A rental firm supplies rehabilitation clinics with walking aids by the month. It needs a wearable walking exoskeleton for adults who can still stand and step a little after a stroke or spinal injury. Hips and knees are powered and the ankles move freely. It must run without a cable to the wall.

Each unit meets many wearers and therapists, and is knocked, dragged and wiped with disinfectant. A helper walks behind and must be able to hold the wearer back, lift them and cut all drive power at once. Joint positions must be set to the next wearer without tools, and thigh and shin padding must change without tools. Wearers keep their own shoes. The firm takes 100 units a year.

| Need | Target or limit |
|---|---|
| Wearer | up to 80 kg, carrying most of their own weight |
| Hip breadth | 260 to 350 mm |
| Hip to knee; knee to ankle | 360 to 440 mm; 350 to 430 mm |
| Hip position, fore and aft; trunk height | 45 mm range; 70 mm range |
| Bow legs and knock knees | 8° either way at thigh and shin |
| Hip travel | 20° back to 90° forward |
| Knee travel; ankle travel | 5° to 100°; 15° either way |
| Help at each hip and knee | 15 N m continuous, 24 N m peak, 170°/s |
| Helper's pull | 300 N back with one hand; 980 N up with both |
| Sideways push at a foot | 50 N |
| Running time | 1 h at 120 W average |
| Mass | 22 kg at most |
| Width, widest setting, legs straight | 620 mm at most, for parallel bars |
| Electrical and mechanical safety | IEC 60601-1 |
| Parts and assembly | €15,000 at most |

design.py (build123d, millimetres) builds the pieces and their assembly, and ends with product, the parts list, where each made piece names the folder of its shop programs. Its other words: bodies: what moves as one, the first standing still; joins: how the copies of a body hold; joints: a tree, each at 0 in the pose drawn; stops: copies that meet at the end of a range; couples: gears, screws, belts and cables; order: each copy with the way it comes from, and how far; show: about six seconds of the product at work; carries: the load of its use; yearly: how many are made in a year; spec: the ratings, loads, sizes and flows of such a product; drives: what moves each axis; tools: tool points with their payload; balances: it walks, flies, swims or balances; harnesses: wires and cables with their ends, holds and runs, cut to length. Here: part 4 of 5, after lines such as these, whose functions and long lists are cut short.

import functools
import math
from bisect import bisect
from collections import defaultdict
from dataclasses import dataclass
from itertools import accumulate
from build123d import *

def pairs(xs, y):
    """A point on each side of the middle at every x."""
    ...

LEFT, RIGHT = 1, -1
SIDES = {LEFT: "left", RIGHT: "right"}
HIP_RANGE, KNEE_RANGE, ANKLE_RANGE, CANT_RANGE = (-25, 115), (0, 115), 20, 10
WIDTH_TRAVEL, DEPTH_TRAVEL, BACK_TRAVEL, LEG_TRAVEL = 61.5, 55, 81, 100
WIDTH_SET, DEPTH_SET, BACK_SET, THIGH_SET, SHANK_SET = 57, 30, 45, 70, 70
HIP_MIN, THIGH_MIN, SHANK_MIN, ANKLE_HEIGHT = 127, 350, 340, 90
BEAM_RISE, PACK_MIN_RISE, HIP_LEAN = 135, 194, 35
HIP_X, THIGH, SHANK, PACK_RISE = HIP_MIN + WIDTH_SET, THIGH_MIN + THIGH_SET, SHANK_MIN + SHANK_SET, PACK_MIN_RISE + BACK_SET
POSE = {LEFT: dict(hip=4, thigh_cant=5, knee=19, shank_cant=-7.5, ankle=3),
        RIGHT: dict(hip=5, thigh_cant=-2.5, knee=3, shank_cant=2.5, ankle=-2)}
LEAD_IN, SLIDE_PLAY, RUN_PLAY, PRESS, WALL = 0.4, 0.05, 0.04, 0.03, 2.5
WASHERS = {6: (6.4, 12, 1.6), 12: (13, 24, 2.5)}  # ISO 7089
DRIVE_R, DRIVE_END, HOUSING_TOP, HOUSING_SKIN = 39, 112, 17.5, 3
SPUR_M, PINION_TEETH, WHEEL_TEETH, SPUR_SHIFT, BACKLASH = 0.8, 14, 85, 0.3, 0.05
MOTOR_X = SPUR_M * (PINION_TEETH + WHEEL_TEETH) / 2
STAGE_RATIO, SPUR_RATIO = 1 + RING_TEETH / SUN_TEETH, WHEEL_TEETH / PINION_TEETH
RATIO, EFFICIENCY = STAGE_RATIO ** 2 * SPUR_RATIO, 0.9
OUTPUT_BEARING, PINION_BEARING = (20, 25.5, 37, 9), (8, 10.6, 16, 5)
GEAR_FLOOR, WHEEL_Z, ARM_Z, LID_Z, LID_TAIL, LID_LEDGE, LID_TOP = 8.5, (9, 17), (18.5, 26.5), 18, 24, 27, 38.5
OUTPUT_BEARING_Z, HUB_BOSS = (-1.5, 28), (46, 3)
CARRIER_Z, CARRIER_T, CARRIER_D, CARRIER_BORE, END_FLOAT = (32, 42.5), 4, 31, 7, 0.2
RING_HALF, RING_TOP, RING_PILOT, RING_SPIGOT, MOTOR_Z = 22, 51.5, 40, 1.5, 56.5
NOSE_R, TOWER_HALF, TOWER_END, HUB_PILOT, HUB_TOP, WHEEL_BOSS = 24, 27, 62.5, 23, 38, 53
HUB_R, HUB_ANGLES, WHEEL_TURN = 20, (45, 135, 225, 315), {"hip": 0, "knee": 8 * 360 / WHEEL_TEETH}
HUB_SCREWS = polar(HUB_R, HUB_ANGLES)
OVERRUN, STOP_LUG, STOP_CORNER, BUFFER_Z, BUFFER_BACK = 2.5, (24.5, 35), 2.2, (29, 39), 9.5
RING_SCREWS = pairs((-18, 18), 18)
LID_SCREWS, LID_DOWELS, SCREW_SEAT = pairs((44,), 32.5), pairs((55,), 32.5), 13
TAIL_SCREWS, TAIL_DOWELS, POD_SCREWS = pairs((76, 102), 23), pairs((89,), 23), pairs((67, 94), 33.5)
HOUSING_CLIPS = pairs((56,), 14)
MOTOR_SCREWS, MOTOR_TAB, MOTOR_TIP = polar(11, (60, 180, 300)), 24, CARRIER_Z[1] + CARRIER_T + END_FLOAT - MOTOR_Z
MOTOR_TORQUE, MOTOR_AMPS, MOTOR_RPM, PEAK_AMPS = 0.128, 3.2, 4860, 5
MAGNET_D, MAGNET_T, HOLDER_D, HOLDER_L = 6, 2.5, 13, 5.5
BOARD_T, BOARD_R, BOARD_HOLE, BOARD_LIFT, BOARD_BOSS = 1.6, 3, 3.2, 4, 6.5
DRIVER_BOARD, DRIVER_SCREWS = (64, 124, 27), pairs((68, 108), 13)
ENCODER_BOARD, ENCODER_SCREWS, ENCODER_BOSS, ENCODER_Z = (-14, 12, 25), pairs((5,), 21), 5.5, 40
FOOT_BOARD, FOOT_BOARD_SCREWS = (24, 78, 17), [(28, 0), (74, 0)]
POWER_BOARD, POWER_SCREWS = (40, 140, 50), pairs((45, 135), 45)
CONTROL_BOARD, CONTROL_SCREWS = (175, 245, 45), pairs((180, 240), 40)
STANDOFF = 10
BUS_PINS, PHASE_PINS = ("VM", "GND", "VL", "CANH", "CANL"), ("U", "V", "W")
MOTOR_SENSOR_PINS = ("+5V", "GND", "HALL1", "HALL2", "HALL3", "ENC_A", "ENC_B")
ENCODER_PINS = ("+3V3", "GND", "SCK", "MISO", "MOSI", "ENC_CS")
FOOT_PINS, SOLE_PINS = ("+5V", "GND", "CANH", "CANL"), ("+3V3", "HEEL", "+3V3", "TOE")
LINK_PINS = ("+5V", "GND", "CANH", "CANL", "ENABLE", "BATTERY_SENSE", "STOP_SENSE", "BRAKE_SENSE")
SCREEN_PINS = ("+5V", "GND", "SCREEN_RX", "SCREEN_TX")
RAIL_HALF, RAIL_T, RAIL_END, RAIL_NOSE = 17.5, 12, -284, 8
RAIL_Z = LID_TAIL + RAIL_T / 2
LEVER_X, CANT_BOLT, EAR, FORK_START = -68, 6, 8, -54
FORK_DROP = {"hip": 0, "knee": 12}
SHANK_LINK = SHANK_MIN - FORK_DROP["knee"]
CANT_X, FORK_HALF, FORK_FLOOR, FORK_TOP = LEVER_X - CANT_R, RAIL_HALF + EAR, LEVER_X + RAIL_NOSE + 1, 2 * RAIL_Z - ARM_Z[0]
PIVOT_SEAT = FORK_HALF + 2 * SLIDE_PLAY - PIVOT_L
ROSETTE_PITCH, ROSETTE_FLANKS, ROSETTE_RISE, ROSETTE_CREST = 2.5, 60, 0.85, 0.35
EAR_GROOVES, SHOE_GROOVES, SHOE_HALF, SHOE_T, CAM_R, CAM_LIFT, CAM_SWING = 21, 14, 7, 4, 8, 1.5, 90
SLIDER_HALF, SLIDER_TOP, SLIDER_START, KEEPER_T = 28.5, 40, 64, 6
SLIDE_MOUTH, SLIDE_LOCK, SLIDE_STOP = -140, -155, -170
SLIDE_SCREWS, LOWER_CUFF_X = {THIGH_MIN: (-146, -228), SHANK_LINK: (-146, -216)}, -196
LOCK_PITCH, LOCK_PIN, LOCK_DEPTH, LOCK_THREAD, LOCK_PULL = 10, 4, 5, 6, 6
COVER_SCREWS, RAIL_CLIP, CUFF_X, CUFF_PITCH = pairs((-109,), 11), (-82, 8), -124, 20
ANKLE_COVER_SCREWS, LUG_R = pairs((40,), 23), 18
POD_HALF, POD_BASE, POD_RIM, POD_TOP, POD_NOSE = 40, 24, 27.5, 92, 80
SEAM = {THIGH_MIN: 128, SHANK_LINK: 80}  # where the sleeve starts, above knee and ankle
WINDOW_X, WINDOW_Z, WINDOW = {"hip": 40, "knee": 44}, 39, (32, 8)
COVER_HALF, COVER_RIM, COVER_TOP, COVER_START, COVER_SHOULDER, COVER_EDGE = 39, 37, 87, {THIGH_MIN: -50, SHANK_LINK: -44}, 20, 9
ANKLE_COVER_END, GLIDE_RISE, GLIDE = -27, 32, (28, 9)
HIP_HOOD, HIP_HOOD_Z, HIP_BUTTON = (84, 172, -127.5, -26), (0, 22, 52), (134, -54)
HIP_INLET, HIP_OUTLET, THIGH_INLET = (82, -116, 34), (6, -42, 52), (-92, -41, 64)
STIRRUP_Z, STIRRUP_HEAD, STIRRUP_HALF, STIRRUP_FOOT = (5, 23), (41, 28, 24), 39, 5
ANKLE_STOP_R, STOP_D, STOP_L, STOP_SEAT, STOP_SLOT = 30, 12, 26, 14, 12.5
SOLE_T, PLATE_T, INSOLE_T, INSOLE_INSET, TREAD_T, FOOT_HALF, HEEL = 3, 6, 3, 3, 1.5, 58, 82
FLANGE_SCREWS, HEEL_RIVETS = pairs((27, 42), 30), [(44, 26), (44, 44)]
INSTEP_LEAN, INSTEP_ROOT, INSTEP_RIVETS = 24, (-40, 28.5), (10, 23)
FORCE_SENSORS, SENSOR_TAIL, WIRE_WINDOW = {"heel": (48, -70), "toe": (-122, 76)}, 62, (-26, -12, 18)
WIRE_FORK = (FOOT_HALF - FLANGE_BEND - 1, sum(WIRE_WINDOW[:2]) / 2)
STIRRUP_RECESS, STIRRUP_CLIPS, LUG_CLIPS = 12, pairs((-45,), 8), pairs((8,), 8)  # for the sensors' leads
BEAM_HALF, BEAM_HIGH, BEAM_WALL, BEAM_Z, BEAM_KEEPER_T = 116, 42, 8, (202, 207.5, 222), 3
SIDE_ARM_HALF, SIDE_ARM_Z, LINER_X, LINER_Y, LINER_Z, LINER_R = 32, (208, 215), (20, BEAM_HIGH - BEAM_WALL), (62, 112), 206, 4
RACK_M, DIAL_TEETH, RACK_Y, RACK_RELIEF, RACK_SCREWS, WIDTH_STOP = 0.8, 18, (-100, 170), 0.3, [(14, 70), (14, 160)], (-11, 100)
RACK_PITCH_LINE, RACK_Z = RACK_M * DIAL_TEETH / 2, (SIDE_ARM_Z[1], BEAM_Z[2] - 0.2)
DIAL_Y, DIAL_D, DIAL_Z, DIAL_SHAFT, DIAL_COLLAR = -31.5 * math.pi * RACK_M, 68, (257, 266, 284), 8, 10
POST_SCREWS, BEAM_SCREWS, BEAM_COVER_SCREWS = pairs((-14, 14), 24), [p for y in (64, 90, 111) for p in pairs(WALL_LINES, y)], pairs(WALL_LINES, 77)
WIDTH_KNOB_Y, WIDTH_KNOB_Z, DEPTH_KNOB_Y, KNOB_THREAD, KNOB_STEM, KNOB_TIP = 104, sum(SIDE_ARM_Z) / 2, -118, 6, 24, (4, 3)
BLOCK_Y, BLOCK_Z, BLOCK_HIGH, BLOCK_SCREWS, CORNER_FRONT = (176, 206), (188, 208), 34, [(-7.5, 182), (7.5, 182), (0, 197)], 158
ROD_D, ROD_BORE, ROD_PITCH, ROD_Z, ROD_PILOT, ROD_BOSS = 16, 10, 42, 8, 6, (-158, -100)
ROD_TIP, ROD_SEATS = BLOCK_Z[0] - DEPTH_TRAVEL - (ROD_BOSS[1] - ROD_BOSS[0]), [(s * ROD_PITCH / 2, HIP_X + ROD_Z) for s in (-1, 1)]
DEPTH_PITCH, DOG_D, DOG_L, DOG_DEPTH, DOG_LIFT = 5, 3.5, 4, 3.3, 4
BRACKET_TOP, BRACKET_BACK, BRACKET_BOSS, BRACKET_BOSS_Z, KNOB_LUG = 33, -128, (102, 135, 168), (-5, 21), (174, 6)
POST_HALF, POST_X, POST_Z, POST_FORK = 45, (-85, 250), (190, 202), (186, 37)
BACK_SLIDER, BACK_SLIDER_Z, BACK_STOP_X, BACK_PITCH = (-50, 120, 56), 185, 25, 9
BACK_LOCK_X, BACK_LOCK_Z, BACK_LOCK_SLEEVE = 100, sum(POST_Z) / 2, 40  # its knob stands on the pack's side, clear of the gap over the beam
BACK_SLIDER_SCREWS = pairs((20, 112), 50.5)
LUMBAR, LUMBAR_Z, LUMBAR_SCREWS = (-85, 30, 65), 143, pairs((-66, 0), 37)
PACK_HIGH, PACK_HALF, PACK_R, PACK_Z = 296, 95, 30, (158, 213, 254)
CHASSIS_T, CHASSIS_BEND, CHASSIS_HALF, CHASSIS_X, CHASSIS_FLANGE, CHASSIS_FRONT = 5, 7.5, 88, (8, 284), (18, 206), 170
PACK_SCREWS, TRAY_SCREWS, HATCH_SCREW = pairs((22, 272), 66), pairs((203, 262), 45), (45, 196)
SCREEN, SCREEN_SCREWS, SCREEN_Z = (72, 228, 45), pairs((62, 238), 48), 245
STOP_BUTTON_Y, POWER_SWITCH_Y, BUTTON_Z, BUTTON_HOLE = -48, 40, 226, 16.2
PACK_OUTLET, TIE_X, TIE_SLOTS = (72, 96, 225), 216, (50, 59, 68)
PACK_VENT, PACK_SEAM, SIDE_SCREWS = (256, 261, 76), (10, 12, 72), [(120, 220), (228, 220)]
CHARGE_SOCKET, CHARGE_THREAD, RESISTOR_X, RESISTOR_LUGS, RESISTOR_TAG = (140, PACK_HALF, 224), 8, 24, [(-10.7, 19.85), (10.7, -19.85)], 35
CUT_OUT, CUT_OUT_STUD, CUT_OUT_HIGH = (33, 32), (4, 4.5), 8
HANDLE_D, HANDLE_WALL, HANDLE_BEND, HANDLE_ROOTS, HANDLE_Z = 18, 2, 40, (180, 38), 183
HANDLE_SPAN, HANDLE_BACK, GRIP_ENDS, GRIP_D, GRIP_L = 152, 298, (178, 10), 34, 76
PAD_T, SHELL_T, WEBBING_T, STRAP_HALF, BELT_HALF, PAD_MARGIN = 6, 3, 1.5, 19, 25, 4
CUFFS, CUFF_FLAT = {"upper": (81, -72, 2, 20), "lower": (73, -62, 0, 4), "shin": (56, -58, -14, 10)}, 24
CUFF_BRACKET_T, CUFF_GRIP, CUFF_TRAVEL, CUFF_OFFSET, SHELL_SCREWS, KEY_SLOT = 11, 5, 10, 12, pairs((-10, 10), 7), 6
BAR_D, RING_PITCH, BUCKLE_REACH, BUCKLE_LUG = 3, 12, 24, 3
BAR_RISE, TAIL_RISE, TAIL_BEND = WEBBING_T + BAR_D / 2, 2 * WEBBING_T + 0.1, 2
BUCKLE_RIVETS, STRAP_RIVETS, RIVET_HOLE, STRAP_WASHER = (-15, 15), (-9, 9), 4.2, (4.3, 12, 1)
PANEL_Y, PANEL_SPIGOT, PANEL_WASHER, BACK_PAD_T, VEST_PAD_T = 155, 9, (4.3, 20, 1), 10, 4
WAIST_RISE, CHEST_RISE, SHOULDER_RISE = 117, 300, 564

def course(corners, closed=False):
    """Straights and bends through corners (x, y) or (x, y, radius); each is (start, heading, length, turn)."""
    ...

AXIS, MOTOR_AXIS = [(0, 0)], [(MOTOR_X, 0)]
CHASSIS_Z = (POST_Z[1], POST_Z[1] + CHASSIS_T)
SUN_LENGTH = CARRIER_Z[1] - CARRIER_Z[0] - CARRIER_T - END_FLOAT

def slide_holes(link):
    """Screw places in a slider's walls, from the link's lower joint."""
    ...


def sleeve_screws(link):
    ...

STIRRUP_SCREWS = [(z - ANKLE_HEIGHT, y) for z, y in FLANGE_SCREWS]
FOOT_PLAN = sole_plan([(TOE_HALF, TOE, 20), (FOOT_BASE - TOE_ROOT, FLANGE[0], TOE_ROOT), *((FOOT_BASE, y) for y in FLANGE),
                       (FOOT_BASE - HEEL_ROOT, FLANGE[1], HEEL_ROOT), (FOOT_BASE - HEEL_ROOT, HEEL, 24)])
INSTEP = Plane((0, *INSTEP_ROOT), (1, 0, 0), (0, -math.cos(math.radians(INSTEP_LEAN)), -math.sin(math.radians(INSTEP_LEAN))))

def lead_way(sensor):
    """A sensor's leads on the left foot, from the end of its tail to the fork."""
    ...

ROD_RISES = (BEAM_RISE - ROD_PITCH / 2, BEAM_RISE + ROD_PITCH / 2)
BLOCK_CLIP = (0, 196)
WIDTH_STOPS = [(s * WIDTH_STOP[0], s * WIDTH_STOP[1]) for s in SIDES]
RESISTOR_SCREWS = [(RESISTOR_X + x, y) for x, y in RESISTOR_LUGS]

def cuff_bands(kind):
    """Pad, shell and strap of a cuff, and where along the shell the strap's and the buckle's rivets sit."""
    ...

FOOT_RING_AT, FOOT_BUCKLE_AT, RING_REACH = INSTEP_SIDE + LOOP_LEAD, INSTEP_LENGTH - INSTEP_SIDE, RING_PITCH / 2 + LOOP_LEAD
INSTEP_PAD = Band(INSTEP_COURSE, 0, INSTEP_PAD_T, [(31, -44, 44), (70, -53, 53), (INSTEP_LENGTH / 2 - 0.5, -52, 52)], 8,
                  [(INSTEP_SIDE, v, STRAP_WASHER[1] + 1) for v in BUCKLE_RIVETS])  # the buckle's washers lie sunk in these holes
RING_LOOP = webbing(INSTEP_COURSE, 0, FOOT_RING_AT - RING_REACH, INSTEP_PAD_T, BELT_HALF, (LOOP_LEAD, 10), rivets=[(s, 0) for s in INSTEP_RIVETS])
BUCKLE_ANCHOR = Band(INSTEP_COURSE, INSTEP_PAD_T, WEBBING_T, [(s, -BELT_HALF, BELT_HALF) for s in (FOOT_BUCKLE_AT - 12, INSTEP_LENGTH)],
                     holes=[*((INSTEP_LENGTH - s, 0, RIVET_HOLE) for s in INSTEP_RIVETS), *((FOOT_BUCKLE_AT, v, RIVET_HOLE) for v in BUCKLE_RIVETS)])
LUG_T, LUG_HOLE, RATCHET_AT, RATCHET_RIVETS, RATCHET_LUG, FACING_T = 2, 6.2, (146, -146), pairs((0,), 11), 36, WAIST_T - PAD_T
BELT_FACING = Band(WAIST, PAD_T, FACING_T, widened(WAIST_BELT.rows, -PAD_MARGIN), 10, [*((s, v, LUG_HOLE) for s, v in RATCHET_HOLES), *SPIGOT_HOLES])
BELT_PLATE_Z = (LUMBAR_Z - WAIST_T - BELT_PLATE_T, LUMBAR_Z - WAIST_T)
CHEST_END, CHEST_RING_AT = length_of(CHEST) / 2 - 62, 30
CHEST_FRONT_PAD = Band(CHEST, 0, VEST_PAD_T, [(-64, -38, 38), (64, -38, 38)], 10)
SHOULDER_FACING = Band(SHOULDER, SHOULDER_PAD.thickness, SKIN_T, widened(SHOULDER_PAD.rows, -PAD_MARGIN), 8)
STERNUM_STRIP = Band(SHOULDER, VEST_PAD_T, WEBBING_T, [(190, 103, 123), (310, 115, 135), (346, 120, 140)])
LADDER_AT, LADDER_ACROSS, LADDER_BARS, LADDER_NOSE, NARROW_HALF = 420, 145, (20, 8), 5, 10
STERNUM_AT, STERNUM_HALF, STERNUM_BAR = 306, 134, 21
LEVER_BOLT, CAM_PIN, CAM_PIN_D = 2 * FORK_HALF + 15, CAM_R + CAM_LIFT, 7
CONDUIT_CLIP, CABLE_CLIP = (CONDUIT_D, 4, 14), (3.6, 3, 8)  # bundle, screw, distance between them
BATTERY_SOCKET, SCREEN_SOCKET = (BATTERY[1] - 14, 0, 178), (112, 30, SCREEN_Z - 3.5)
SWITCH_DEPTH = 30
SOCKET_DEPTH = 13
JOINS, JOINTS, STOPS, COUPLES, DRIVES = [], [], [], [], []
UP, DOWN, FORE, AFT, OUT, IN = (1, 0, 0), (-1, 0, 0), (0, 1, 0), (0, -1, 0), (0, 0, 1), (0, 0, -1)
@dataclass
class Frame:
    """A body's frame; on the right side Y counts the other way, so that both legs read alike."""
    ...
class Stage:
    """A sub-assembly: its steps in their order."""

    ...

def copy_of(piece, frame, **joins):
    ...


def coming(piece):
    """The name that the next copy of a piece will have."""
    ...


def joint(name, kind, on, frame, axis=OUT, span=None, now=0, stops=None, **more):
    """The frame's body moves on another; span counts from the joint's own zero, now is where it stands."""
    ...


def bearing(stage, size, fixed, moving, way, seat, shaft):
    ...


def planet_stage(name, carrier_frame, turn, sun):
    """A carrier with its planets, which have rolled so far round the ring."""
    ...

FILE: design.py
def drive_module(kind, case, bend, sense, span):
    """One drive in the frame of its housing; its arm is bent by so much, and flexion turns it in this sense."""
    name = f"{SIDES[case.side]} {kind}"
    stage, lid_stage, motor_stage = Stage(name + " drive"), Stage(name + " lid"), Stage(name + " motor")
    out, shaft = case.at(turn=bend, body=name + " output"), case.at((MOTOR_X, 0, 0))
    turns = [(180 + 180 / PINION_TEETH - bend * SPUR_RATIO) * STAGE_RATIO ** k for k in range(3)]
    slow, middle, fast = (shaft.at((0, 0, z), turn=turn, body=f"{name} {part}") for z, turn, part in zip((*CARRIER_Z, MOTOR_Z), turns, ("pinion", "carrier", "rotor")))
    joint(name, "hinge", case, out, (0, 0, sense), span, POSE[case.side][kind])
    for frame in (slow, middle, fast):
        joint(frame.body, "hinge", case, frame)

    # Each bearing is pressed on its shaft by the inner ring. Housing and lid are warmed to 100 C and take the outer rings without force.
    housing = stage.put("Drive housing", case)
    stage.each("Dowel 4x16", case, LID_DOWELS, WHEEL_Z[0], press=housing)
    pinion_stage, wheel_stage = Stage(name + " pinion shaft"), Stage(name + " output shaft")
    pinion = pinion_stage.put("Pinion", shaft.at(turn=turns[0], body=slow.body))
    bearing(pinion_stage, 688, shaft.at((0, 0, GEAR_FLOOR - PINION_BEARING[3])), slow, IN, housing, pinion)
    stage.join(pinion_stage, case)
    hub = out.at(turn=WHEEL_TURN[kind])
    wheel = wheel_stage.put("Output wheel", hub)
    bearing(wheel_stage, 6904, case.at((0, 0, OUTPUT_BEARING_Z[0])), out, IN, housing, wheel)
    # The shield is caught between wheel and arm, and drops over the dowels as the finished shaft goes in
    wheel_stage.put("Gear shield", case)
    arm = wheel_stage.put(f"{kind.capitalize()} output arm {SIDES[case.side]}", out.at((-FORK_DROP[kind], 0, 0)))
    wheel_stage.each("Countersunk screw M5x16", hub, HUB_SCREWS, ARM_Z[1])
    bearing(wheel_stage, 6904, case.at((0, 0, OUTPUT_BEARING_Z[1])), out, OUT, coming("Drive lid"), wheel)
    # The spur pair and the planet stages are each packed with 3 g of lithium EP grease NLGI 1, which is not drawn
    stage.join(wheel_stage, case)
    COUPLES.append({"follows": slow.body, "drive": name, "ratio": -sense * SPUR_RATIO, "between": [pinion, wheel]})
    # From here to the plugs an anvil under the pinion takes the press's force past the balls
    bearing(stage, 688, shaft.at((0, 0, LID_Z)), slow, OUT, coming("Drive lid"), pinion)
    holder = stage.put("Magnet holder", out.at((0, 0, HUB_TOP)), glue=wheel)
    stage.each("Encoder magnet", out, AXIS, HUB_TOP - MAGNET_T, glue=holder)

    lid = lid_stage.put("Drive lid", case)
    lid_stage.step([copy_of("Stop buffer", bed, glue=lid) for bed in (case, case.at((0, 0, sum(BUFFER_Z)), IN))], case, OUT, 20)
    stage.join(lid_stage, case)
    stage.each("Cap screw M5x12", case, LID_SCREWS, SCREW_SEAT, IN)

    second, carrier = planet_stage(slow.body, slow, turns[0], (middle, coming("Stage sun")))
    JOINS.append([carrier, pinion, "press"])
    stage.join(second, case)
    stage.step([copy_of("Blanking plug", case.at(spot, IN), press=housing) for spot in ((0, 0, -HUB_BOSS[1]), (MOTOR_X, 0, 0))], case, IN, 20)
    first, carrier = planet_stage(middle.body, middle, turns[1], (fast, coming("Motor sun")))
    first.put("Stage sun", middle.at((0, 0, -SUN_LENGTH)), IN, press=carrier)
    stage.join(first, case)
    ring = stage.put("Ring gear", shaft)

    stator, rotor = copy_of("Motor stator", shaft.at((0, 0, MOTOR_Z))), copy_of("Motor rotor", fast)
    motor_stage.step([stator, rotor], case, OUT, 0)
    motor_stage.put("Motor sun", fast.at((0, 0, MOTOR_TIP)), IN, glue=rotor)
    plate = motor_stage.put("Motor plate", shaft, IN)
    motor_stage.each("Countersunk screw M3x8", shaft, MOTOR_SCREWS, RING_TOP + RING_SPIGOT, IN)
    stage.join(motor_stage, case)
    stage.each("Cap screw M3x25", shaft, RING_SCREWS, MOTOR_Z)
    encoder = board(stage, "Encoder board", case, ENCODER_Z, ENCODER_SCREWS)
    # After the gears' losses: 17.5 N m rated, 27.3 at peak, 192 degrees a second
    rated = MOTOR_TORQUE * RATIO * EFFICIENCY
    DRIVES.append({"joint": name, "by": [stator, rotor], "rated": round(rated, 1), "peak": round(rated * PEAK_AMPS / MOTOR_AMPS, 1), "speed": round(6 * MOTOR_RPM / RATIO), "brake": False})
    return stage, out, dict(housing=housing, lid=lid, ring=ring, plate=plate, arm=arm, stator=stator, encoder=encoder, case=case)


def board(stage, piece, frame, z, screws):
    name = stage.put(piece, frame.at((0, 0, z)))
    stage.each("Button screw M3x6", frame, screws, z + BOARD_T)
    return name


def mount_drive(stage, parts, piece, frame, top):
    """Bolts a slider or bracket to a drive's tail."""
    case = parts["case"]
    stage.each("Dowel 4x10", case, TAIL_DOWELS, LID_Z, press=parts["lid"])
    carrier = stage.put(piece, frame)
    stage.each("Cap screw M5x20", case, TAIL_SCREWS, SCREW_SEAT, IN)
    stage.put("Thermal pad", case.at((TAIL_DOWELS[0][0], 0, top)), glue=carrier)
    parts.update(top=top, driver=board(stage, "Driver board", case, top + BOARD_LIFT, DRIVER_SCREWS))
    return carrier


def plunger(stage, name, frame, piece="Plunger"):
    pin_frame = frame.at(body=name)
    copies = [copy_of(piece + " body", frame), copy_of(piece + " pin", pin_frame)]
    stage.step(copies, frame, OUT, 40)
    joint(name, "slide", frame, pin_frame, OUT, (0, LOCK_PULL), holds_by=copies)
    return copies[1]


def canted(out, angle, body):
    """The link under a drive's output arm, swung outward about the fork's pivot."""
    return Frame(out.place * Pos(CANT_X, 0, RAIL_Z) * Rot(Y=angle) * Pos(-CANT_X, 0, -RAIL_Z), body, out.side)


def telescope(stage, kind, upper, lower, link, setting):
    """Rail, keeper, stop and lock of a thigh or shank."""
    name = f"{SIDES[upper.side]} {kind}"
    rail = stage.put("Rail", upper.at((0, 0, RAIL_Z), (0, 0, upper.side)), UP, 120)
    plate = stage.put(f"{kind.capitalize()} keeper", lower, IN)
    stage.each("Countersunk screw M4x16", lower, slide_holes(link), LID_Z, IN)
    pin, = stage.each("Dowel 4x16", lower, [(link + SLIDE_STOP, 0)], LID_Z + 16, IN, press=plate)
    lock = plunger(stage, name + " lock", lower.at((link + SLIDE_LOCK, -SLIDER_HALF, RAIL_Z), AFT))
    stage.put("Gib screw", lower.at((link + SLIDE_LOCK, RAIL_HALF + 12, RAIL_Z), FORE), travel=30)
    joint(name + " length", "slide", upper, lower, DOWN, (0, LEG_TRAVEL), setting, [[pin, rail]] * 2, holds_by=[lock, rail], after={name + " lock": LOCK_PULL}, lifted=True)
    return rail


def cant_pivot(stage, kind, out, link, arm):
    """The pivot screws, and the lever that holds the shoe in the ear's teeth."""
    name = f"{SIDES[out.side]} {kind}"
    for s in SIDES:
        stage.put("Pivot screw", link.at((CANT_X, s * PIVOT_SEAT, RAIL_Z), (0, s, 0)), travel=30)
    teeth = link.at((LEVER_X, FORK_HALF + ROSETTE_RISE, RAIL_Z), AFT, body=name + " shoe")
    seat = link.at((LEVER_X, FORK_HALF + ROSETTE_RISE + SHOE_T, RAIL_Z), FORE)
    cam = seat.at(body=name + " lever")
    shoe, bolt, lever = stage.put("Cant shoe", teeth, IN, 20), copy_of("Cant bolt", seat), copy_of("Cant lever", cam)
    stage.step([bolt, lever], seat, OUT, 90)
    behind = link.at((LEVER_X, -FORK_HALF, RAIL_Z), AFT)
    stage.put("Washer M6", behind, travel=30)
    stage.put("Lock nut M6", behind.at((0, 0, WASHERS[CANT_BOLT][2])), travel=30)
    joint(cam.body, "hinge", link, cam.at((0, 0, CAM_PIN)), FORE, (0, CAM_SWING), holds_by=[lever, bolt])
    joint(teeth.body, "slide", link, teeth, IN, (0, CAM_LIFT), holds_by=[lever, shoe], after={cam.body: CAM_SWING})
    joint(name + " cant", "hinge", out, link.at((CANT_X, 0, RAIL_Z)), FORE, (-CANT_RANGE, CANT_RANGE), POSE[out.side][kind + "_cant"],
          [[arm, bolt]] * 2, holds_by=[shoe, arm], lifted=True, after={cam.body: CAM_SWING, teeth.body: CAM_LIFT, f"{SIDES[-out.side]} hip": 30})


def clip(stage, frame, piece="Cable clip", screw="Button screw M3x8"):
    name = stage.put(piece, frame, travel=30)
    stage.each(screw, frame, AXIS, 2, travel=25)
    return name, frame


def slide_buckle(stage, piece, frame):
    """Both halves, shut, and the pull tab; gives the tongue."""
    base, tongue = copy_of(piece, frame), copy_of(piece + " tongue", frame)
    stage.step([base, tongue], frame, OUT, 30)
    stage.put("Pull tab", frame.at((-2, 0, 8.5)), travel=20, sew=base)
    return tongue


def foot_binding(stage, instep):
    """The instep's frame has the foot's inner side on +X."""
    straps, latch, rivets = [], instep.on(BUCKLE_ANCHOR.plane(FOOT_BUCKLE_AT)), [(0, v) for v in BUCKLE_RIVETS]
    for piece, band in (("Ring loop", RING_LOOP), ("Buckle anchor", BUCKLE_ANCHOR)):
        straps.append(stage.put(piece, instep, "threaded"))
        spots = [instep.on(band.plane(s, v, 0)) for s, v, _ in band.holes[:len(INSTEP_RIVETS)]]
        stage.step([copy_of("Strap washer", spot.at(z=IN)) for spot in spots], spots[0], IN, 20)
        stage.step([copy_of("Rivet 4x8.5", spot.at((0, 0, WEBBING_T + PLATE_T))) for spot in spots], spots[0], OUT, 20)
    tongue = slide_buckle(stage, "Foot buckle", latch)
    stage.each("Strap washer", latch, rivets, -WEBBING_T, IN, 20)
    stage.each("Rivet 4x5.5", latch, rivets, BUCKLE_LUG, travel=20)
    for strap, turn in zip(straps, (0, 180)):
        stage.put("Instep pad", instep.on(Rot(Y=turn)), "wound", sew=strap)
    ring = stage.put("Strap ring", instep.on(INSTEP_PAD.plane(0)).at((FOOT_RING_AT, 0, BAR_RISE)), straps[0], tie=straps[0])
    stage.put("Foot strap", instep, "threaded", tie=[tongue, ring])


def foot(ankle):
    side, stage = ankle.side, Stage(f"{SIDES[ankle.side]} foot support")
    floor = ankle.at((-ANKLE_HEIGHT, 0, STIRRUP_Z[0] - PLATE_T - FOOT_HALF), UP, (0, 0, side)).on(Location())
    plate = stage.put("Foot plate", floor)
    stirrup = stage.put("Stirrup", ankle)
    stage.each("Countersunk screw M5x16", ankle, STIRRUP_SCREWS, STIRRUP_Z[0] - PLATE_T, IN, 30)
    cup = stage.put("Heel cup", floor, travel=90)
    for s in SIDES:
        stage.step([copy_of("Rivet 4x9", floor.at((s * (FOOT_HALF + PLATE_T), y, z), (s, 0, 0))) for y, z in HEEL_RIVETS], floor, (s, 0, 0), 20)
    sole = stage.put("Outsole", floor, IN, glue=plate)
    spots = [floor.at((0, y, SOLE_T + PLATE_T), turn=90 + side * (turn - 90)) for y, turn in FORCE_SENSORS.values()]
    sensors = [(stage.put("Force sensor", spot, travel=90, glue=plate), spot) for spot in spots]
    insole = copy_of("Insole", floor.at((0, 0, SOLE_T + PLATE_T + INSOLE_T / 2)).on(Rot(Y=90 - side * 90)), glue=plate)
    stage.step([insole], floor, OUT, 90)
    stage.put("Tread", floor.at((0, 0, SOLE_T + PLATE_T + INSOLE_T)), travel=90, glue=insole)
    stage.put("Heel pad", floor, travel=90, glue=cup)
    foot_binding(stage, floor.on(INSTEP).on(Rot(Y=90 + side * 90)))
    for z, way in zip(STIRRUP_Z, (IN, OUT)):
        stage.each("Ankle bush", ankle, AXIS, z, way, 20, press=stirrup)
    holder = clip(stage, ankle.at((*STIRRUP_CLIPS[0], STIRRUP_RECESS), OUT, AFT))
    return stage, dict(clip=holder, stirrup=stirrup, plate=plate, sole=sole, sensors=sensors, floor=floor)


def leg_frames(side, pelvis):
    name, pose = SIDES[side], POSE[side]
    hip = Frame(pelvis * Plane((side * HIP_X, 0, 0), (0, 0, 1), (side, 0, 0)).location, name + " hip bracket", side)
    thigh = canted(hip.at(turn=-pose["hip"]), pose["thigh_cant"], name + " thigh")
    knee = thigh.at((-THIGH, 0, 0), body=name + " lower thigh")
    calf = canted(knee.at(turn=pose["knee"]).at((-FORK_DROP["knee"], 0, 0)), pose["shank_cant"], name + " shank")
    lug = calf.at((FORK_DROP["knee"] - SHANK, 0, 0), body=name + " lower shank")
    return hip, thigh, knee, calf, lug, lug.at(turn=-pose["ankle"], body=name + " foot")


def sole_depth(side):
    """How far the lowest edge of a sole lies under the hip axis."""
    ankle, middle = leg_frames(side, Location())[-1], STIRRUP_Z[0] - PLATE_T - FOOT_HALF
    return -min(ankle.point((-ANKLE_HEIGHT, -span[0].Y, middle + span[0].X))[2] for span in course(FOOT_PLAN, True))


HIP_HEIGHT = max(map(sole_depth, SIDES))
PELVIS = Frame(Pos(0, 0, HIP_HEIGHT), "pelvis")
BEAM = PELVIS.at((0, 0, BEAM_RISE), (0, 1, 0), (0, 0, 1))
PACK = PELVIS.at((0, 0, PACK_RISE), (0, 1, 0), (0, 0, 1), body="backpack")


def leg(side):
    name, pose = SIDES[side], POSE[side]
    frames = hip, thigh, knee, calf, lug, ankle = leg_frames(side, PELVIS.place)
    stage, hip_out, hip_parts = drive_module("hip", hip.at(turn=-HIP_LEAN), HIP_LEAN - pose["hip"], -1, HIP_RANGE)
    bracket = mount_drive(stage, hip_parts, f"Hip bracket {name}", hip, BRACKET_TOP)

    upper, knee_out, knee_parts = drive_module("knee", knee, pose["knee"], 1, KNEE_RANGE)
    thigh_slider = mount_drive(upper, knee_parts, "Thigh slider", knee, SLIDER_TOP)
    thigh_rail = telescope(upper, "thigh", thigh, knee, THIGH_MIN, THIGH_SET)
    clips = [clip(upper, knee.at((*HOUSING_CLIPS[1], 0), IN, AFT))]
    stage.join(upper, thigh, DOWN)
    cant_pivot(stage, "thigh", hip_out, thigh, hip_parts["arm"])

    lower = Stage(name + " lower leg")
    shank_slider = lower.put("Shank slider", lug)
    shank_rail = telescope(lower, "shank", calf, lug, SHANK_LINK, SHANK_SET)
    clips.append(clip(lower, calf.at((*RAIL_CLIP, LID_TAIL + SLIDE_PLAY), IN, AFT)))
    foot_board = board(lower, "Foot board", lug, SLIDER_TOP + BOARD_LIFT, FOOT_BOARD_SCREWS)
    stop, = lower.each("Stop pin", lug, [(ANKLE_STOP_R, 0)], LID_TAIL + STOP_SEAT, IN, press=shank_slider)
    support, foot_parts = foot(ankle)
    lower.join(support, lug, IN)
    lower.put("Ankle pin", lug, IN, 45)
    lower.each("Countersunk screw M5x12", lug, AXIS, SLIDER_TOP)
    clips.append(clip(lower, lug.at((*LUG_CLIPS[0], SLIDER_TOP), OUT, AFT)))
    joint(name + " ankle", "hinge", lug, ankle, IN, (-ANKLE_RANGE, ANKLE_RANGE), pose["ankle"], [[stop, foot_parts["stirrup"]]] * 2, holds_by="load", lifted=True)
    stage.join(lower, calf, DOWN)
    cant_pivot(stage, "shank", knee_out, calf, knee_parts["arm"])
    return stage, dict(frames=frames, hip=hip_parts, knee=knee_parts, foot=foot_parts, bracket=bracket, clips=clips, foot_board=foot_board,
                       sliders=(thigh_slider, shank_slider), rails=(thigh_rail, shank_rail))


def side_arm(stage, arm):
    """An arm with a liner on each edge, laid into the beam."""
    fitted = Stage(arm.body + " set")
    plate = fitted.put("Side arm", arm)
    for turn in (0, 180):
        fitted.put("Liner", arm.at((0, sum(LINER_Y) / 2, 0), turn=turn, body=BEAM.body), UP, 20)
    stage.join(fitted, arm)
    return plate


def depth_slide(stage, arm, side):
    """A corner block with its rods, and the leg on them."""
    name, corner = SIDES[side], Stage(SIDES[side] + " corner")
    block = corner.put("Corner block", arm)
    rods = [corner.put(piece, arm.at((*seat, 0), turn=90 - side * 90), IN, press=block) for piece, seat in zip(("Depth rod", "Index rod"), ROD_SEATS[::side])]
    stage.join(corner, arm, IN)
    stage.each("Countersunk screw M6x20", arm, BLOCK_SCREWS, SIDE_ARM_Z[1])
    stage.put("Corner cover", arm, FORE, glue=block)
    holder = clip(stage, arm.at((BLOCK_CLIP[0], BLOCK_Y[0], BLOCK_CLIP[1]), AFT, IN), "Conduit clip", "Button screw M4x10")
    limb, parts = leg(side)
    hip = parts["frames"][0]
    rear, front = ([limb.put("Rod bush", hip.at((x, y, ROD_Z), way), travel=20, press=parts["bracket"]) for x in ROD_RISES] for y, way in zip(ROD_BOSS, (AFT, FORE)))
    stage.join(limb, hip, FORE, 120)
    tip = hip.at((ROD_RISES[1], -ROD_TIP, ROD_Z), FORE, body=arm.body)
    stop = stage.put("Washer M12", tip, travel=20)
    stage.put("Rod stop screw", tip.at((0, 0, WASHERS[12][2])), travel=20)
    lock = hip.at((ROD_RISES[1] + ROD_D / 2 - DOG_DEPTH, DEPTH_KNOB_Y, ROD_Z), UP, body=name + " depth lock")
    knob, turns = stage.put("Depth knob", lock), KNOB_LUG[0] - ROD_RISES[1] - ROD_D / 2
    joint(lock.body, "screw", hip, lock, OUT, (0, 360 * turns), pitch=1, comes_out=True, holds_by=[knob, rods[1]])
    joint(name + " depth", "slide", arm, hip.at((BEAM_RISE, ROD_BOSS[0], ROD_Z)), FORE, (0, DEPTH_TRAVEL), DEPTH_SET, [[rear[1], block], [front[1], stop]],
          holds_by=[knob, rods[1]], after={lock.body: 360 * DOG_LIFT})
    return {**parts, "conduit clip": holder}


def pelvic_frame(stage):
    """Beam, post, side arms with their racks, and both legs."""
    beam = stage.put("Beam", BEAM)
    pins = stage.each("Dowel 4x10", BEAM, WIDTH_STOPS, BEAM_Z[0], press=beam)
    post = stage.put("Back post", BEAM, IN)
    stage.each("Countersunk screw M6x16", BEAM, POST_SCREWS, BEAM_Z[1])
    arms = {side: BEAM.at(turn=90 - side * 90, body=SIDES[side] + " side arm") for side in SIDES}
    plates = {side: side_arm(stage, arm) for side, arm in arms.items()}
    dial = BEAM.at((0, DIAL_Y, 0), turn=180 / DIAL_TEETH, body="dial")
    pinion, lead = stage.put("Dial pinion", dial), math.radians(RACK_PITCH_LINE)
    for side, arm in arms.items():
        COUPLES.append({"follows": SIDES[side] + " width", "drive": "width dial", "ratio": lead, "between": [stage.put("Rack", arm), pinion]})
        stage.each("Countersunk screw M4x12", arm, RACK_SCREWS, RACK_Z[1])
    stage.put("Beam keeper", BEAM, travel=80)
    stage.each("Button screw M4x10", BEAM, BEAM_SCREWS, BEAM_Z[2] + BEAM_KEEPER_T)
    knobs = {side: stage.put("Clamp knob", BEAM.at((SIDE_ARM_HALF, side * WIDTH_KNOB_Y, WIDTH_KNOB_Z), UP)) for side in SIDES}
    joint("width dial", "hinge", BEAM, dial, OUT, (0, WIDTH_TRAVEL / lead), WIDTH_SET / lead, [[pins[0], plates[LEFT]]] * 2, holds_by=[knobs[LEFT], plates[LEFT]])
    for side, arm in arms.items():
        joint(SIDES[side] + " width", "slide", BEAM, arm.at((0, 0, WIDTH_KNOB_Z)), FORE, (0, WIDTH_TRAVEL), WIDTH_SET, holds_by=[knobs[side], plates[side]])
    return dial, post, {side: depth_slide(stage, arm, side) for side, arm in arms.items()}


def backpack(post):
    stage, tray_stage = Stage("backpack frame"), Stage("battery guides")
    chassis = stage.put("Chassis", PACK)
    stage.step([copy_of("Standoff", PACK.at((x, y, CHASSIS_Z[0])), press=chassis) for x, y in POWER_SCREWS + CONTROL_SCREWS], PACK, IN, 20)
    for side, name in SIDES.items():
        handle_stage, frame = Stage(name + " handle"), Frame(PACK.place, PACK.body, side)
        handle = handle_stage.put(f"Handle {name}", frame)
        for x in HANDLE_ROOTS:
            handle_stage.put("Handle plug", frame.at((x, CHASSIS_HALF, HANDLE_Z), FORE), IN, weld=handle)
        handle_stage.put("Grip", frame.at((GRIP_ENDS[1] + 52, HANDLE_SPAN, HANDLE_BACK), UP), handle, press=handle)
        stage.join(handle_stage, frame, FORE)
        stage.step([copy_of("Button screw M8x30", frame.at((x, CHASSIS_HALF - CHASSIS_T, HANDLE_Z), AFT)) for x in HANDLE_ROOTS], frame, AFT, 30)
    slider = stage.put("Back slider", PACK, IN)
    stage.each("Button screw M5x16", PACK, BACK_SLIDER_SCREWS, CHASSIS_Z[1])
    tray = tray_stage.cover("Battery tray", PACK, TRAY_SCREWS, CHASSIS_Z[0], IN)
    tray_stage.step([copy_of("Insert M3", PACK.at((PACK_HIGH - WALL, s * HATCH_SCREW[0], HATCH_SCREW[1]), UP), press=tray) for s in SIDES], PACK, UP, 20)
    stage.join(tray_stage, PACK, IN)
    stage.each("Button screw M3x10", PACK, TRAY_SCREWS, CHASSIS_Z[1])
    stage.put("Thermal cut-out", PACK.at((*CUT_OUT, CHASSIS_Z[1])))
    stage.put("Brake resistor", PACK.at((RESISTOR_X, 0, CHASSIS_Z[1])))
    stage.each("Cap screw M3x6", PACK, RESISTOR_SCREWS, CHASSIS_Z[1] + 2)
    board(stage, "Power board", PACK, CHASSIS_Z[0] + STANDOFF, POWER_SCREWS)
    board(stage, "Controller board", PACK, CHASSIS_Z[0] + STANDOFF, CONTROL_SCREWS)
    ORDER.join(stage, PACK, UP, 220)
    pin, = ORDER.each("Dowel 4x16", PACK, [(BACK_STOP_X, 0)], BACK_SLIDER_Z + 16, IN, press=slider)
    lock = plunger(ORDER, "back lock", PACK.at((BACK_LOCK_X, -BACK_SLIDER[2], BACK_LOCK_Z), AFT), "Long plunger")
    joint("back height", "slide", BEAM, PACK.at((0, 0, POST_Z[0])), UP, (0, BACK_TRAVEL), BACK_SET, [[pin, post]] * 2, holds_by=[lock, post], after={"back lock": LOCK_PULL})
    ORDER.put("Battery", PACK, UP, 180)


def grommet(kind, frame, cover):
    """Laid round the loom outside the cover, and pushed in."""
    return ORDER.put(kind + " grommet", frame, travel=25, snap=cover), frame


def trunk_covers(dial):
    stage = Stage("rear shell")
    shell = stage.cover("Pack rear", PACK, PACK_SCREWS, CHASSIS_Z[1], insert="Insert M4")
    stage.each("Insert M3", PACK, SCREEN_SCREWS, SCREEN_Z + BOARD_T, IN, press=shell)
    stage.put("Screen", PACK, IN)
    stage.each("Button screw M3x6", PACK, SCREEN_SCREWS, SCREEN_Z, IN)
    for piece, y in (("Stop button", STOP_BUTTON_Y), ("Power switch", POWER_SWITCH_Y)):
        stage.put(piece, PACK.at((PACK_HIGH, y, BUTTON_Z), UP))
        stage.put("Panel nut", PACK.at((PACK_HIGH - WALL, y, BUTTON_Z), DOWN, FORE), travel=32)
    stage.put("Charge socket", PACK.at(CHARGE_SOCKET, FORE), travel=25)
    stage.put("Socket nut", PACK.at(CHARGE_SOCKET, AFT).at((0, 0, WALL)), travel=20)
    front_stage, sides = Stage("front shell"), [Frame(PACK.place, PACK.body, side) for side in SIDES]
    front = front_stage.put("Pack front", PACK)
    for frame in sides:
        front_stage.step([copy_of("Insert M3", frame.at((x, PACK_HALF - WALL, z), FORE), press=front) for x, z in SIDE_SCREWS], frame, FORE, 20)
    ORDER.join(front_stage, PACK, IN, 90)
    for frame in sides:
        saddle = frame.at(PACK_OUTLET, FORE, OUT)
        LEGS[frame.side]["pack grommet"] = ORDER.put("Conduit grommet", saddle, UP, 25), saddle
    ORDER.join(stage, PACK)
    for frame in sides:
        ORDER.step([copy_of("Button screw M3x6", frame.at((x, PACK_HALF, z), FORE)) for x, z in SIDE_SCREWS], frame, FORE, 20)
    panel = ORDER.put("Back panel", PACK, IN)
    ORDER.each("Panel washer", PACK, PACK_SCREWS, PANEL_Y, IN)
    ORDER.each("Cap screw M4x60", PACK, PACK_SCREWS, PANEL_Y - PANEL_WASHER[2], IN, 80)
    ORDER.put("Battery cover", PACK, UP)
    ORDER.step([copy_of("Button screw M3x8", PACK.at((PACK_HIGH, s * HATCH_SCREW[0], HATCH_SCREW[1]), UP)) for s in SIDES], PACK, UP, 30)

    stage = Stage("beam shell")
    stage.cover("Beam cover", BEAM, BEAM_COVER_SCREWS, BEAM_Z[2] + BEAM_KEEPER_T, insert="Insert M4")
    ORDER.join(stage, BEAM)
    ORDER.each("Cap screw M4x30", BEAM, BEAM_COVER_SCREWS, BEAM_Z[0], IN)
    ORDER.put("Dial", dial)
    ORDER.put("Dowel 3x20", dial.at((0, -10, DIAL_Z[0] + 5), FORE), travel=40, press="Dial pinion-1")
    return panel

def leg_covers(side, parts):
    name, (hip, thigh, knee, calf, lug, _) = SIDES[side], parts["frames"]
    for link, frame in ((THIGH_MIN, knee), (SHANK_LINK, lug)):
        stage = Stage(f"{frame.body} sleeve")
        stage.cover("Sleeve", frame.at((SEAM[link], 0, 0)), [(x - SEAM[link], y) for x, y in sleeve_screws(link)], SLIDER_TOP)
        ORDER.join(stage, frame)
        ORDER.each("Countersunk screw M3x30", frame, sleeve_screws(link), LID_Z, IN)
    for kind in ("hip", "knee"):
        stage, case = Stage(f"{name} {kind} shell"), parts[kind]["case"]
        cover = stage.cover(f"{kind.capitalize()} cover {name}", case, POD_SCREWS, LID_TAIL)
        stage.put("Panel ring", case, glue=stage.put("Drive panel", case, glue=cover))
        stage.put("Light window", case.at((WINDOW_X[kind], POD_HALF + 0.3, WINDOW_Z), FORE), glue=cover)
        if kind == "hip":
            stage.put("Hip cap", hip.at((*HIP_BUTTON, HIP_HOOD_Z[2] - 0.8)), glue=cover)
        ORDER.join(stage, case, travel=100)
        ORDER.each("Cap screw M3x16", case, POD_SCREWS, SCREW_SEAT, IN)
        if kind == "hip":
            parts["hip grommets"] = [grommet("Conduit", hip.at(HIP_INLET, DOWN), cover), grommet("Loom", case.at(HIP_OUTLET, AFT), cover)]
    for piece, link, frame in ((f"Thigh cover {name}", THIGH_MIN, thigh), ("Shank cover", SHANK_LINK, calf)):
        stage = Stage(frame.body + " shell")
        cover = stage.cover(piece, frame, COVER_SCREWS, RAIL_Z + RAIL_T / 2 - SLIDE_PLAY)
        stage.put("Glide", frame.at((SEAM[link] - link + GLIDE_RISE, 0, COVER_TOP)), glue=cover)
        ORDER.join(stage, frame)
        ORDER.each("Countersunk screw M3x16", frame, COVER_SCREWS, LID_TAIL + SLIDE_PLAY, IN)
        if link == THIGH_MIN:
            parts["thigh grommet"] = grommet("Loom", frame.at(THIGH_INLET, AFT), cover)
    stage = Stage(name + " ankle shell")
    stage.cover("Ankle cover", lug, ANKLE_COVER_SCREWS, SLIDER_TOP)
    ORDER.join(stage, lug)
    ORDER.each("Countersunk screw M3x20", lug, ANKLE_COVER_SCREWS, LID_TAIL, IN)


def cuff(kind, link, x, face, screw):
    radius, _, level, set_back = CUFFS[kind]
    _, shell_band, _, anchor_at, buckle_at = cuff_bands(kind)
    side, title, hand = link.side, f"{kind.capitalize()} cuff", "" if kind == "lower" else " " + SIDES[link.side]
    inside = face - CUFF_BRACKET_T - SHELL_T
    centre = link.at((x - level, -set_back, inside - PAD_T - radius), UP, (0, 0, side)).on(Location())
    turned_over = centre.on(Rot(Y=90 - side * 90))
    frame, latch, anchor = centre if hand else turned_over, turned_over.on(shell_band.plane(buckle_at)), turned_over.on(shell_band.plane(anchor_at))
    stage = Stage(f"{SIDES[side]} {kind} cuff")
    shell = stage.put(f"{title} shell{hand}", frame)
    tongue = slide_buckle(stage, "Slide buckle", latch)
    stage.each("Rivet 4x6", latch, [(0, v) for v in BUCKLE_RIVETS], BUCKLE_LUG, travel=20)
    ORDER.put("Cuff bracket", link.at((x, CUFF_OFFSET - set_back, face), turn=90 - side * 90), IN, 20)
    ORDER.each(screw, link, pairs((x,), CUFF_PITCH / 2), face - CUFF_GRIP, IN, 25)
    ORDER.join(stage, link, IN, 12)
    screws = [copy_of("Button screw M4x10", link.at((x + u, v - set_back, inside), IN)) for u, v in SHELL_SCREWS]
    ORDER.steps.append({"put": screws, "path": [link.way((0, 0, -2 * radius)), link.way((0, -250, 0))]})
    ORDER.put(f"{title} strap", turned_over, "threaded", tie=tongue)
    ORDER.each("Strap washer", anchor, [(0, v) for v in STRAP_RIVETS], WEBBING_T, travel=20)
    ORDER.each("Rivet 4x5.5", anchor, [(0, v) for v in STRAP_RIVETS], WEBBING_T + STRAP_WASHER[2], travel=20)
    ORDER.put(f"{title} pad{hand}", frame, "wound", glue=shell)


def harness(panel):
    waist, chest, shoulders = PELVIS.at((0, 0, WAIST_RISE)), PELVIS.at((0, 0, CHEST_RISE), body=PACK.body), PELVIS.at(body=PACK.body).on(Plane.YZ)
    laid_flat = Plane.XZ.location.inverse()
    ORDER.put("Lumbar support", BEAM, IN)
    ORDER.put("Waist belt", waist, "wound", glue=ORDER.put("Belt facing", waist, "wound"))
    plate = ORDER.put("Belt plate", BEAM, IN)
    ORDER.each("Countersunk screw M5x70", BEAM, LUMBAR_SCREWS, BELT_PLATE_Z[0], IN, 90)
    ORDER.put("Lumbar pad", BEAM, IN, glue=plate)
    ratchets = [copy_of("Ratchet", waist.on(BELT_FACING.plane(s)).at(turn=180 * (s < 0))) for s in RATCHET_AT]
    ORDER.step([copy_of("Ladder strap", waist), *ratchets], BEAM, IN, 90)
    for seat in (waist.on(BELT_FACING.plane(s)) for s in RATCHET_AT):
        ORDER.each("Wide washer M6", seat, RATCHET_RIVETS, -FACING_T, IN, 20)
        ORDER.each("Rivet 6x5.6", seat, RATCHET_RIVETS, LUG_T, travel=20)
    breastbone, across = chest.on(CHEST_FRONT_PAD.plane(0)), shoulders.on(STERNUM_STRIP.plane(STERNUM_AT)).at(turn=90)
    rings, halves = [], {}
    for side, name in SIDES.items():
        belt = ORDER.put("Chest belt", chest.on(Rot(Y=90 + side * 90)), "wound", sew=panel)
        ORDER.put("Chest side pad", chest.on(Rot(Y=90 - side * 90)), "threaded", sew=belt)
        rings.append(ORDER.put("Strap ring", breastbone.at((side * CHEST_RING_AT, 0, BAR_RISE)), belt, tie=belt))
        facing = ORDER.put(f"Shoulder facing {name}", shoulders, "wound", sew=panel)
        ORDER.put(f"Shoulder pad {name}", shoulders, "wound", sew=facing)
        strip = ORDER.put(f"Sternum strip {name}", shoulders, "threaded", sew=facing)
        in_line = shoulders.at((0, 0, side * LADDER_ACROSS))
        loop = ORDER.put("Ladder loop", in_line, "threaded", sew=facing)
        lock = ORDER.put("Ladder lock", in_line.on(SHOULDER_FACING.plane(LADDER_AT)), loop, tie=loop)
        ORDER.put(f"Shoulder webbing {name}", shoulders, "threaded", sew=panel, tie=lock)
        halves[side] = ORDER.put("Sternum strap", across.at(turn=90 + side * 90).on(laid_flat), "threaded", sew=strip)
        ORDER.put("Strap adjuster", across.at((side * (STERNUM_HALF - 13), 0, WEBBING_T)), sew=halves[side])
    # Both buckles part in the middle; the front pad stays with the left half
    buckle = copy_of("Chest buckle", breastbone, snap=rings[0])
    ORDER.step([buckle, copy_of("Chest buckle tongue", breastbone.at(turn=180), snap=rings[1])], breastbone, OUT, 30)
    ORDER.put("Chest front pad", chest, "threaded", sew=buckle)
    ORDER.put("Sternum buckle", across, halves[RIGHT], tie=halves[RIGHT])
    ORDER.put("Sternum buckle tongue", across, halves[LEFT], tie=halves[LEFT])
    ORDER.put("Strap adjuster", across.at((44, 0, TAIL_RISE)), sew=halves[LEFT])
    ORDER.put("Back pad", PACK, IN, 40, glue=panel)


ORDER = Stage("exoskeleton")
DIAL, POST, LEGS = pelvic_frame(ORDER)
backpack(POST)
BACK_PANEL = trunk_covers(DIAL)
for leg_side, leg_parts in LEGS.items():
    leg_covers(leg_side, leg_parts)
for leg_parts in LEGS.values():
    cuff("upper", leg_parts["frames"][1], CUFF_X, LID_TAIL + SLIDE_PLAY, "Cap screw M5x16")
    cuff("lower", leg_parts["frames"][2], THIGH_MIN + LOWER_CUFF_X, LID_Z, "Cap screw M5x10")
    cuff("shin", leg_parts["frames"][3], CUFF_X, LID_TAIL + SLIDE_PLAY, "Cap screw M5x16")
harness(BACK_PANEL)


# ================================================================ wiring
# VBAT  battery, 25.2 V and 29.4 V when full, 20 A: battery lead to the power board's 15 A fuse
# VM    25.2 V through two 16 A relays in series and a 7.5 A fuse a leg: hip and knee drivers, 3.2 A each and 5 A at peak, by the trunk and thigh looms with their 10 A plugs
# BRAKE from 31.5 V on VM the power board's chopper switches the 6.8 ohm resistor across it, 4.6 A and 140 W, by the resistor lead; it needs no other supply.
#       A slow 2 A fuse passes those pulses and opens on the steady 4 A of a shorted chopper; so does the cut-out, at 65 C. The controller reads the
#       chopper's drain as BRAKE_SENSE: if that stays low while VM is up, it warns the helper, and then drops the relays
# CHARGE 29.4 V, 2 A from the charger: socket, charge lead, 3 A fuse and diode to the battery; while it is live the relays stay off
# VL    25.2 V through the 2 A fuse and the power switch: the drivers' logic by the same looms, the 5 V converter, and the stop button
# RUN   VL through the stop button: both relays' coils and the precharge, so that the button cuts all four drives while the logic stays on
# +5V   power board, 3 A: controller by the link, screen by its lead; each driver, 0.6 A: motor sensors, and foot board by the shank cable
# +3V3  each board's own regulator: controllers, tilt sensor, encoder board by its cable, force sensors by the sole leads
# Each motor and its Hall sensors and incremental encoder plug into the driver beside it; the drives have no brakes and no fans.
HARNESSES = []
COLOURS = ("red", "black", "yellow", "white", "blue", "green", "brown", "grey")
CONDUIT = "conduit 10"


def socket(board_copy, ref, **more):
    return {"board": board_copy, "ref": ref, **more}


def terminal(copy, kind, frame, point, out, **more):
    return {"on": copy, "by": kind, "at": frame.point(point), "out": frame.way(out), "row": frame.way(FORE), **more}


def stuck(copy, frame, point, way=UP):
    return {"by": "tape", "on": copy, "at": frame.point(point), "along": frame.way(way)}


def tied(y, lift):
    """A cable tie through two slots of the chassis."""
    return {"tie": "Chassis-1", "at": PACK.point((TIE_X, y, CHASSIS_Z[1] + lift)), "along": PACK.way(UP)}


def in_grommet(copy, frame):
    return {"by": copy, "at": frame.point((0, 0, -3)), "along": frame.way()}


def in_clip(copy, frame, size=CABLE_CLIP):
    return {"by": copy, "at": frame.point((size[2], 0, size[0] / 2 + 1)), "along": frame.way(FORE)}


def pin_to_pin(nets, first, second, size, amps):
    return [[net, f"{first}.{k}", f"{second}.{k}", f"{size} {colour}", amps] for k, (net, colour) in enumerate(zip(nets, COLOURS), 1)]


def bus(first, second, amps, supply="VM"):
    nets = (supply, *BUS_PINS[1:])
    return pin_to_pin(nets[:2], first, second, "AWG18 silicone", amps) + pin_to_pin(nets, first, second, "AWG22 silicone", 0.2)[2:]


def loom(name, after, ends, holds, runs, wires):
    HARNESSES.append({"name": name.capitalize(), "after": after, "ends": ends, "holds": holds, "runs": runs, "wires": wires})


def drive_wiring(name, parts):
    case, driver, stator = parts["case"].on(Location()), parts["driver"], parts["stator"]
    tab, level, top = MOTOR_X + MOTOR_TAB, MOTOR_Z + 5.5, parts["top"]
    loom(name + " motor leads", driver,
         {"phases": terminal(stator, "lead", case, (tab, -4, level), UP, pitch=2), "bridge": socket(driver, "J3")}, {},
         [["phases", 55, case.point((98, 0, top + 32)), "bridge"]], pin_to_pin(PHASE_PINS, "phases", "bridge", "AWG20 silicone", MOTOR_AMPS))
    loom(name + " motor sensor leads", driver,
         {"sensors": terminal(stator, "lead", case, (tab, 7, level), UP, pitch=1), "input": socket(driver, "J4")}, {},
         [["sensors", 70, case.point((106, 10, top + 27)), "input"]], pin_to_pin(MOTOR_SENSOR_PINS, "sensors", "input", "AWG28 silicone", 0.03))
    loom(name + " encoder cable", driver,
         {"encoder": socket(parts["encoder"], "J1"), "input": socket(driver, "J5")}, {"ring": stuck(parts["ring"], case, (MOTOR_X, RING_HALF + 1.5, LID_TOP + 5.5))},
         [["encoder", 70, case.point((6, 14, 56)), "ring", 48, "input"]], pin_to_pin(ENCODER_PINS, "encoder", "input", "AWG28 silicone", 0.02))


def leg_wiring(side, parts):
    name, (hip, thigh, knee, calf, lug, _) = SIDES[side], parts["frames"]
    case, hip_driver, knee_driver = parts["hip"]["case"], parts["hip"]["driver"], parts["knee"]["driver"]
    fore, aft = ("J1", "J2")[::side]
    pack, alike = Frame(PACK.place, PACK.body, side), dict(keyed="both bus sockets of a board carry the same nets")
    for kind in ("hip", "knee"):
        drive_wiring(f"{name} {kind}", parts[kind])
    loom(name + " trunk loom", "Battery-1",
         {"power": socket("Power board-1", ("J2", "J3")[side == RIGHT], **alike), "hip": socket(hip_driver, aft, **alike)},
         {"pack": in_grommet(*parts["pack grommet"]), "corner": in_clip(*parts["conduit clip"], CONDUIT_CLIP), "inlet": in_grommet(*parts["hip grommets"][0])},
         [["power", 42, "pack"], {"via": ["pack", 296, pack.point((20, 128, 222)), "corner", 230, hip.point((35, -150, 10)), "inlet"], "cover": CONDUIT},
          ["inlet", 95, hip.point((100, -100, 43)), case.point((104, -20, 68)), "hip"]], bus("power", "hip", 2 * MOTOR_AMPS, f"VM_{name.upper()}>VM"))
    loom(name + " thigh loom", "Battery-1",
         {"hip": socket(hip_driver, fore, **alike), "knee": socket(knee_driver, aft, **alike)},
         {"plate": stuck(parts["hip"]["plate"], case, (MOTOR_X, RING_HALF + 3.7, MOTOR_Z - 2.5)), "outlet": in_grommet(*parts["hip grommets"][1]), "inlet": in_grommet(*parts["thigh grommet"])},
         [["hip", 66, "plate", 90, case.point((10, 14, 59)), "outlet"], {"via": ["outlet", 225, hip.point((-60, -105, 88)), "inlet"], "cover": "spiral"},
          ["inlet", 350, thigh.point((-112, 26, 62)), thigh.point((-190, -26, 62)), thigh.point((-260, 24, 66)), knee.point((108, -21, 76)), "knee"]], bus("hip", "knee", MOTOR_AMPS))
    loom(name + " shank cable", "Battery-1",
         {"knee": socket(knee_driver, "J6"), "foot": socket(parts["foot_board"], "J1")},
         {"lid": stuck(parts["knee"]["lid"], knee, (DRIVE_END + 2, -30, (LID_Z + LID_TAIL) / 2), OUT), "housing": in_clip(*parts["clips"][0]), "rail": in_clip(*parts["clips"][1])},
         [{"via": ["knee", {LEFT: 66, RIGHT: 106}[side], knee.point((119, -33, 52)), "lid", 72, knee.point((90, -25, 0)), "housing", 172, knee.point((-26, -52, 0)), "rail",
                   328, calf.point((-100, 0, 32)), calf.point((-160, 22, 60)), calf.point((-242, -22, 62)), "foot"], "cover": "braid"}],
         pin_to_pin(FOOT_PINS, "knee", "foot", "AWG26 silicone", 0.1))
    floor, sensors = parts["foot"]["floor"], dict(zip(FORCE_SENSORS, parts["foot"]["sensors"]))
    level = SOLE_T + PLATE_T + INSOLE_T / 2
    ways = {key: [floor.point((side * x, y, level)) for x, y in lead_way(key)[1:-1]] for key in sensors}
    # The leads are soldered and laid on the bare plate, before insole and tread cover them; their tail is clipped and plugged as the ankle goes together
    loom(name + " sole leads", sensors["toe"][0],
         {"board": socket(parts["foot_board"], "J2", fitted_in_place=True, after=parts["clips"][2][0]),
          **{key: terminal(copy, "solder", spot, (SENSOR_TAIL, 0, 1.5), UP, pitch=2.54) for key, (copy, spot) in sensors.items()}},
         {"fork": stuck(parts["foot"]["plate"], floor, (side * WIRE_FORK[0], WIRE_FORK[1], level + 0.6)),
          **{key: {**in_clip(*holder), "after": holder[0]} for key, holder in (("recess", parts["foot"]["clip"]), ("lug", parts["clips"][2]))}},
         [["heel", 30.5, *ways["heel"], "fork"], ["toe", 61.5, *ways["toe"], "fork"],
          {"via": ["fork", 62, floor.point((side * (FOOT_HALF + 14), WIRE_FORK[1] + 4, 16)), "recess", 68, lug.point((-21.5, 0, 35)), "lug", 36, "board"], "cover": "braid"}],
         [[net, f"{key}.{k % 2 + 1}", f"board.{k + 1}", f"AWG26 silicone {COLOURS[k]}", 0.01] for k, (net, key) in enumerate(zip(SOLE_PINS, ("heel", "heel", "toe", "toe")))])


def pack_wiring():
    power, controller = "Power board-1", "Controller board-1"
    loom("battery lead", "Battery-1", {"battery": terminal("Battery-1", "XT30", PACK, BATTERY_SOCKET, UP), "power": socket(power, "J1")},
         {"edge": tied(sum(TIE_SLOTS[:2]) / 2, 3)}, [["battery", 128, PACK.point((273, 10, 204)), PACK.point((252, 50, 216)), "edge", 102, "power"]],
         [["GND", "battery.1", "power.1", "AWG16 silicone black", 13], ["VBAT", "battery.2", "power.2", "AWG16 silicone red", 13]])
    tags = {key: terminal("Brake resistor-1", "solder", PACK.at((RESISTOR_X, side * RESISTOR_TAG, CHASSIS_Z[1] + 8), turn=side * 90), (0, 0, 0), UP) for side, key in SIDES.items()}
    cut_out = terminal("Thermal cut-out-1", "lead", PACK, (*CUT_OUT, CHASSIS_Z[1] + CUT_OUT_HIGH), OUT, pitch=3)
    loom("resistor lead", controller, {**tags, "cutout": cut_out, "power": socket(power, "J7")}, {}, [["left", 55, "cutout"], ["cutout", 65, "power"], ["right", 70, "power"]],
         [["BRAKE_FUSED", "cutout.1", "power.1", "AWG20 silicone red", 4.6], ["BRAKE_FEED", "cutout.2", "left.1", "AWG20 silicone red", 4.6],
          ["BRAKE", "right.1", "power.2", "AWG20 silicone black", 4.6]])
    loom("charge lead", "Battery-1", {"jack": terminal("Charge socket-1", "solder", PACK.at(CHARGE_SOCKET, AFT), (0, 0, SOCKET_DEPTH), OUT, pitch=4), "power": socket(power, "J8")}, {},
         [{"via": ["jack", 95, "power"], "cover": "twisted"}], [["CHARGE", "jack.1", "power.1", "AWG22 red", 2], ["GND", "jack.2", "power.5", "AWG22 black", 2]])
    loom("controller link", controller, {"power": socket(power, "J6"), "controller": socket(controller, "J1")}, {},
         [["power", 65, "controller"]], pin_to_pin(LINK_PINS, "power", "controller", "AWG24", 1))
    loom("screen lead", "Battery-1", {"screen": terminal("Screen-1", "JST XH 4", PACK, SCREEN_SOCKET, UP), "controller": socket(controller, "J2")}, {},
         [["screen", 115, "controller"]], pin_to_pin(SCREEN_PINS, "screen", "controller", "AWG24", 0.5))
    for piece, y, ref, nets in (("Stop button", STOP_BUTTON_Y, "J5", {1: "VL", 3: "RUN"}), ("Power switch", POWER_SWITCH_Y, "J4", {1: "VKEY", 2: "VL"})):
        loom(piece + " lead", "Battery-1",
             {"switch": terminal(piece + "-1", "solder", PACK, (PACK_HIGH - SWITCH_DEPTH, y, BUTTON_Z), DOWN, pitch=6), "power": socket(power, ref)},
             {"edge": tied(math.copysign(sum(TIE_SLOTS[1:]) / 2, y), 1.6)},
             [{"via": ["switch", 100, "edge", 118, "power"], "cover": "twisted"}],
             [[net, f"switch.{k}", f"power.{pin}", "AWG22 " + COLOURS[2 * k - 2], 0.8] for k, (pin, net) in enumerate(nets.items(), 1)])


pack_wiring()
for leg_side, leg_parts in LEGS.items():
    leg_wiring(leg_side, leg_parts)


# ================================================================ the product
def made(material, finish, *names, **more):
    return {name: {"folder": name.lower().replace(" ", "_"), "material": material, "finish": finish, **more} for name in names}


def both(*names):
    return [f"{name} {side}" for name in names for side in SIDES.values()]


def thread(male, d, pitch, z0, z1, points=AXIS):
    return [{"male": male, "d": d, "pitch": pitch, "from": [x, y, z0], "to": [x, y, z1]} for x, y in points]


def unit(name, material, finish, grams, **more):
    return {"bought": name, "material": material, "finish": finish, "grams": grams, **more}


def stride(seconds, left, right):
    """Hip, knee and ankle of both legs, counted from upright."""
    angles = {f"{SIDES[side]} {kind}": angle - POSE[side][kind] for side, pose in zip(SIDES, (left, right)) for kind, angle in zip(("hip", "knee", "ankle"), pose)}
    return {"move": angles, "seconds": seconds}


STANDARDS = {"Cap screw": "ISO4762", "Button screw": "ISO7380", "Countersunk screw": "ISO10642", "Dowel": "ISO2338", "Rivet": "RIVET", "Washer": "ISO7089"}
MOTOR = "flat brushless motor 45 mm 24 V 70 W with Hall sensors and 1024-line incremental encoder"
PLUNGER, LONG_PLUNGER = "spring indexing plunger M6, pin 4", "spring indexing plunger M6, pin 4, with a sleeve of 40"
CAM_LEVER = "quick-release cam lever with M6 bolt, 4 kN"
CUFF_BUCKLE, FOOT_BUCKLE, CHEST_BUCKLE, STERNUM_BUCKLE = "magnetic slide buckle 40 mm", "magnetic slide buckle 50 mm", "belt buckle 50 mm", "side-release buckle 20 mm"
WAIST_LOCK = "pair of ratchet buckles on a toothed strap 22 mm"
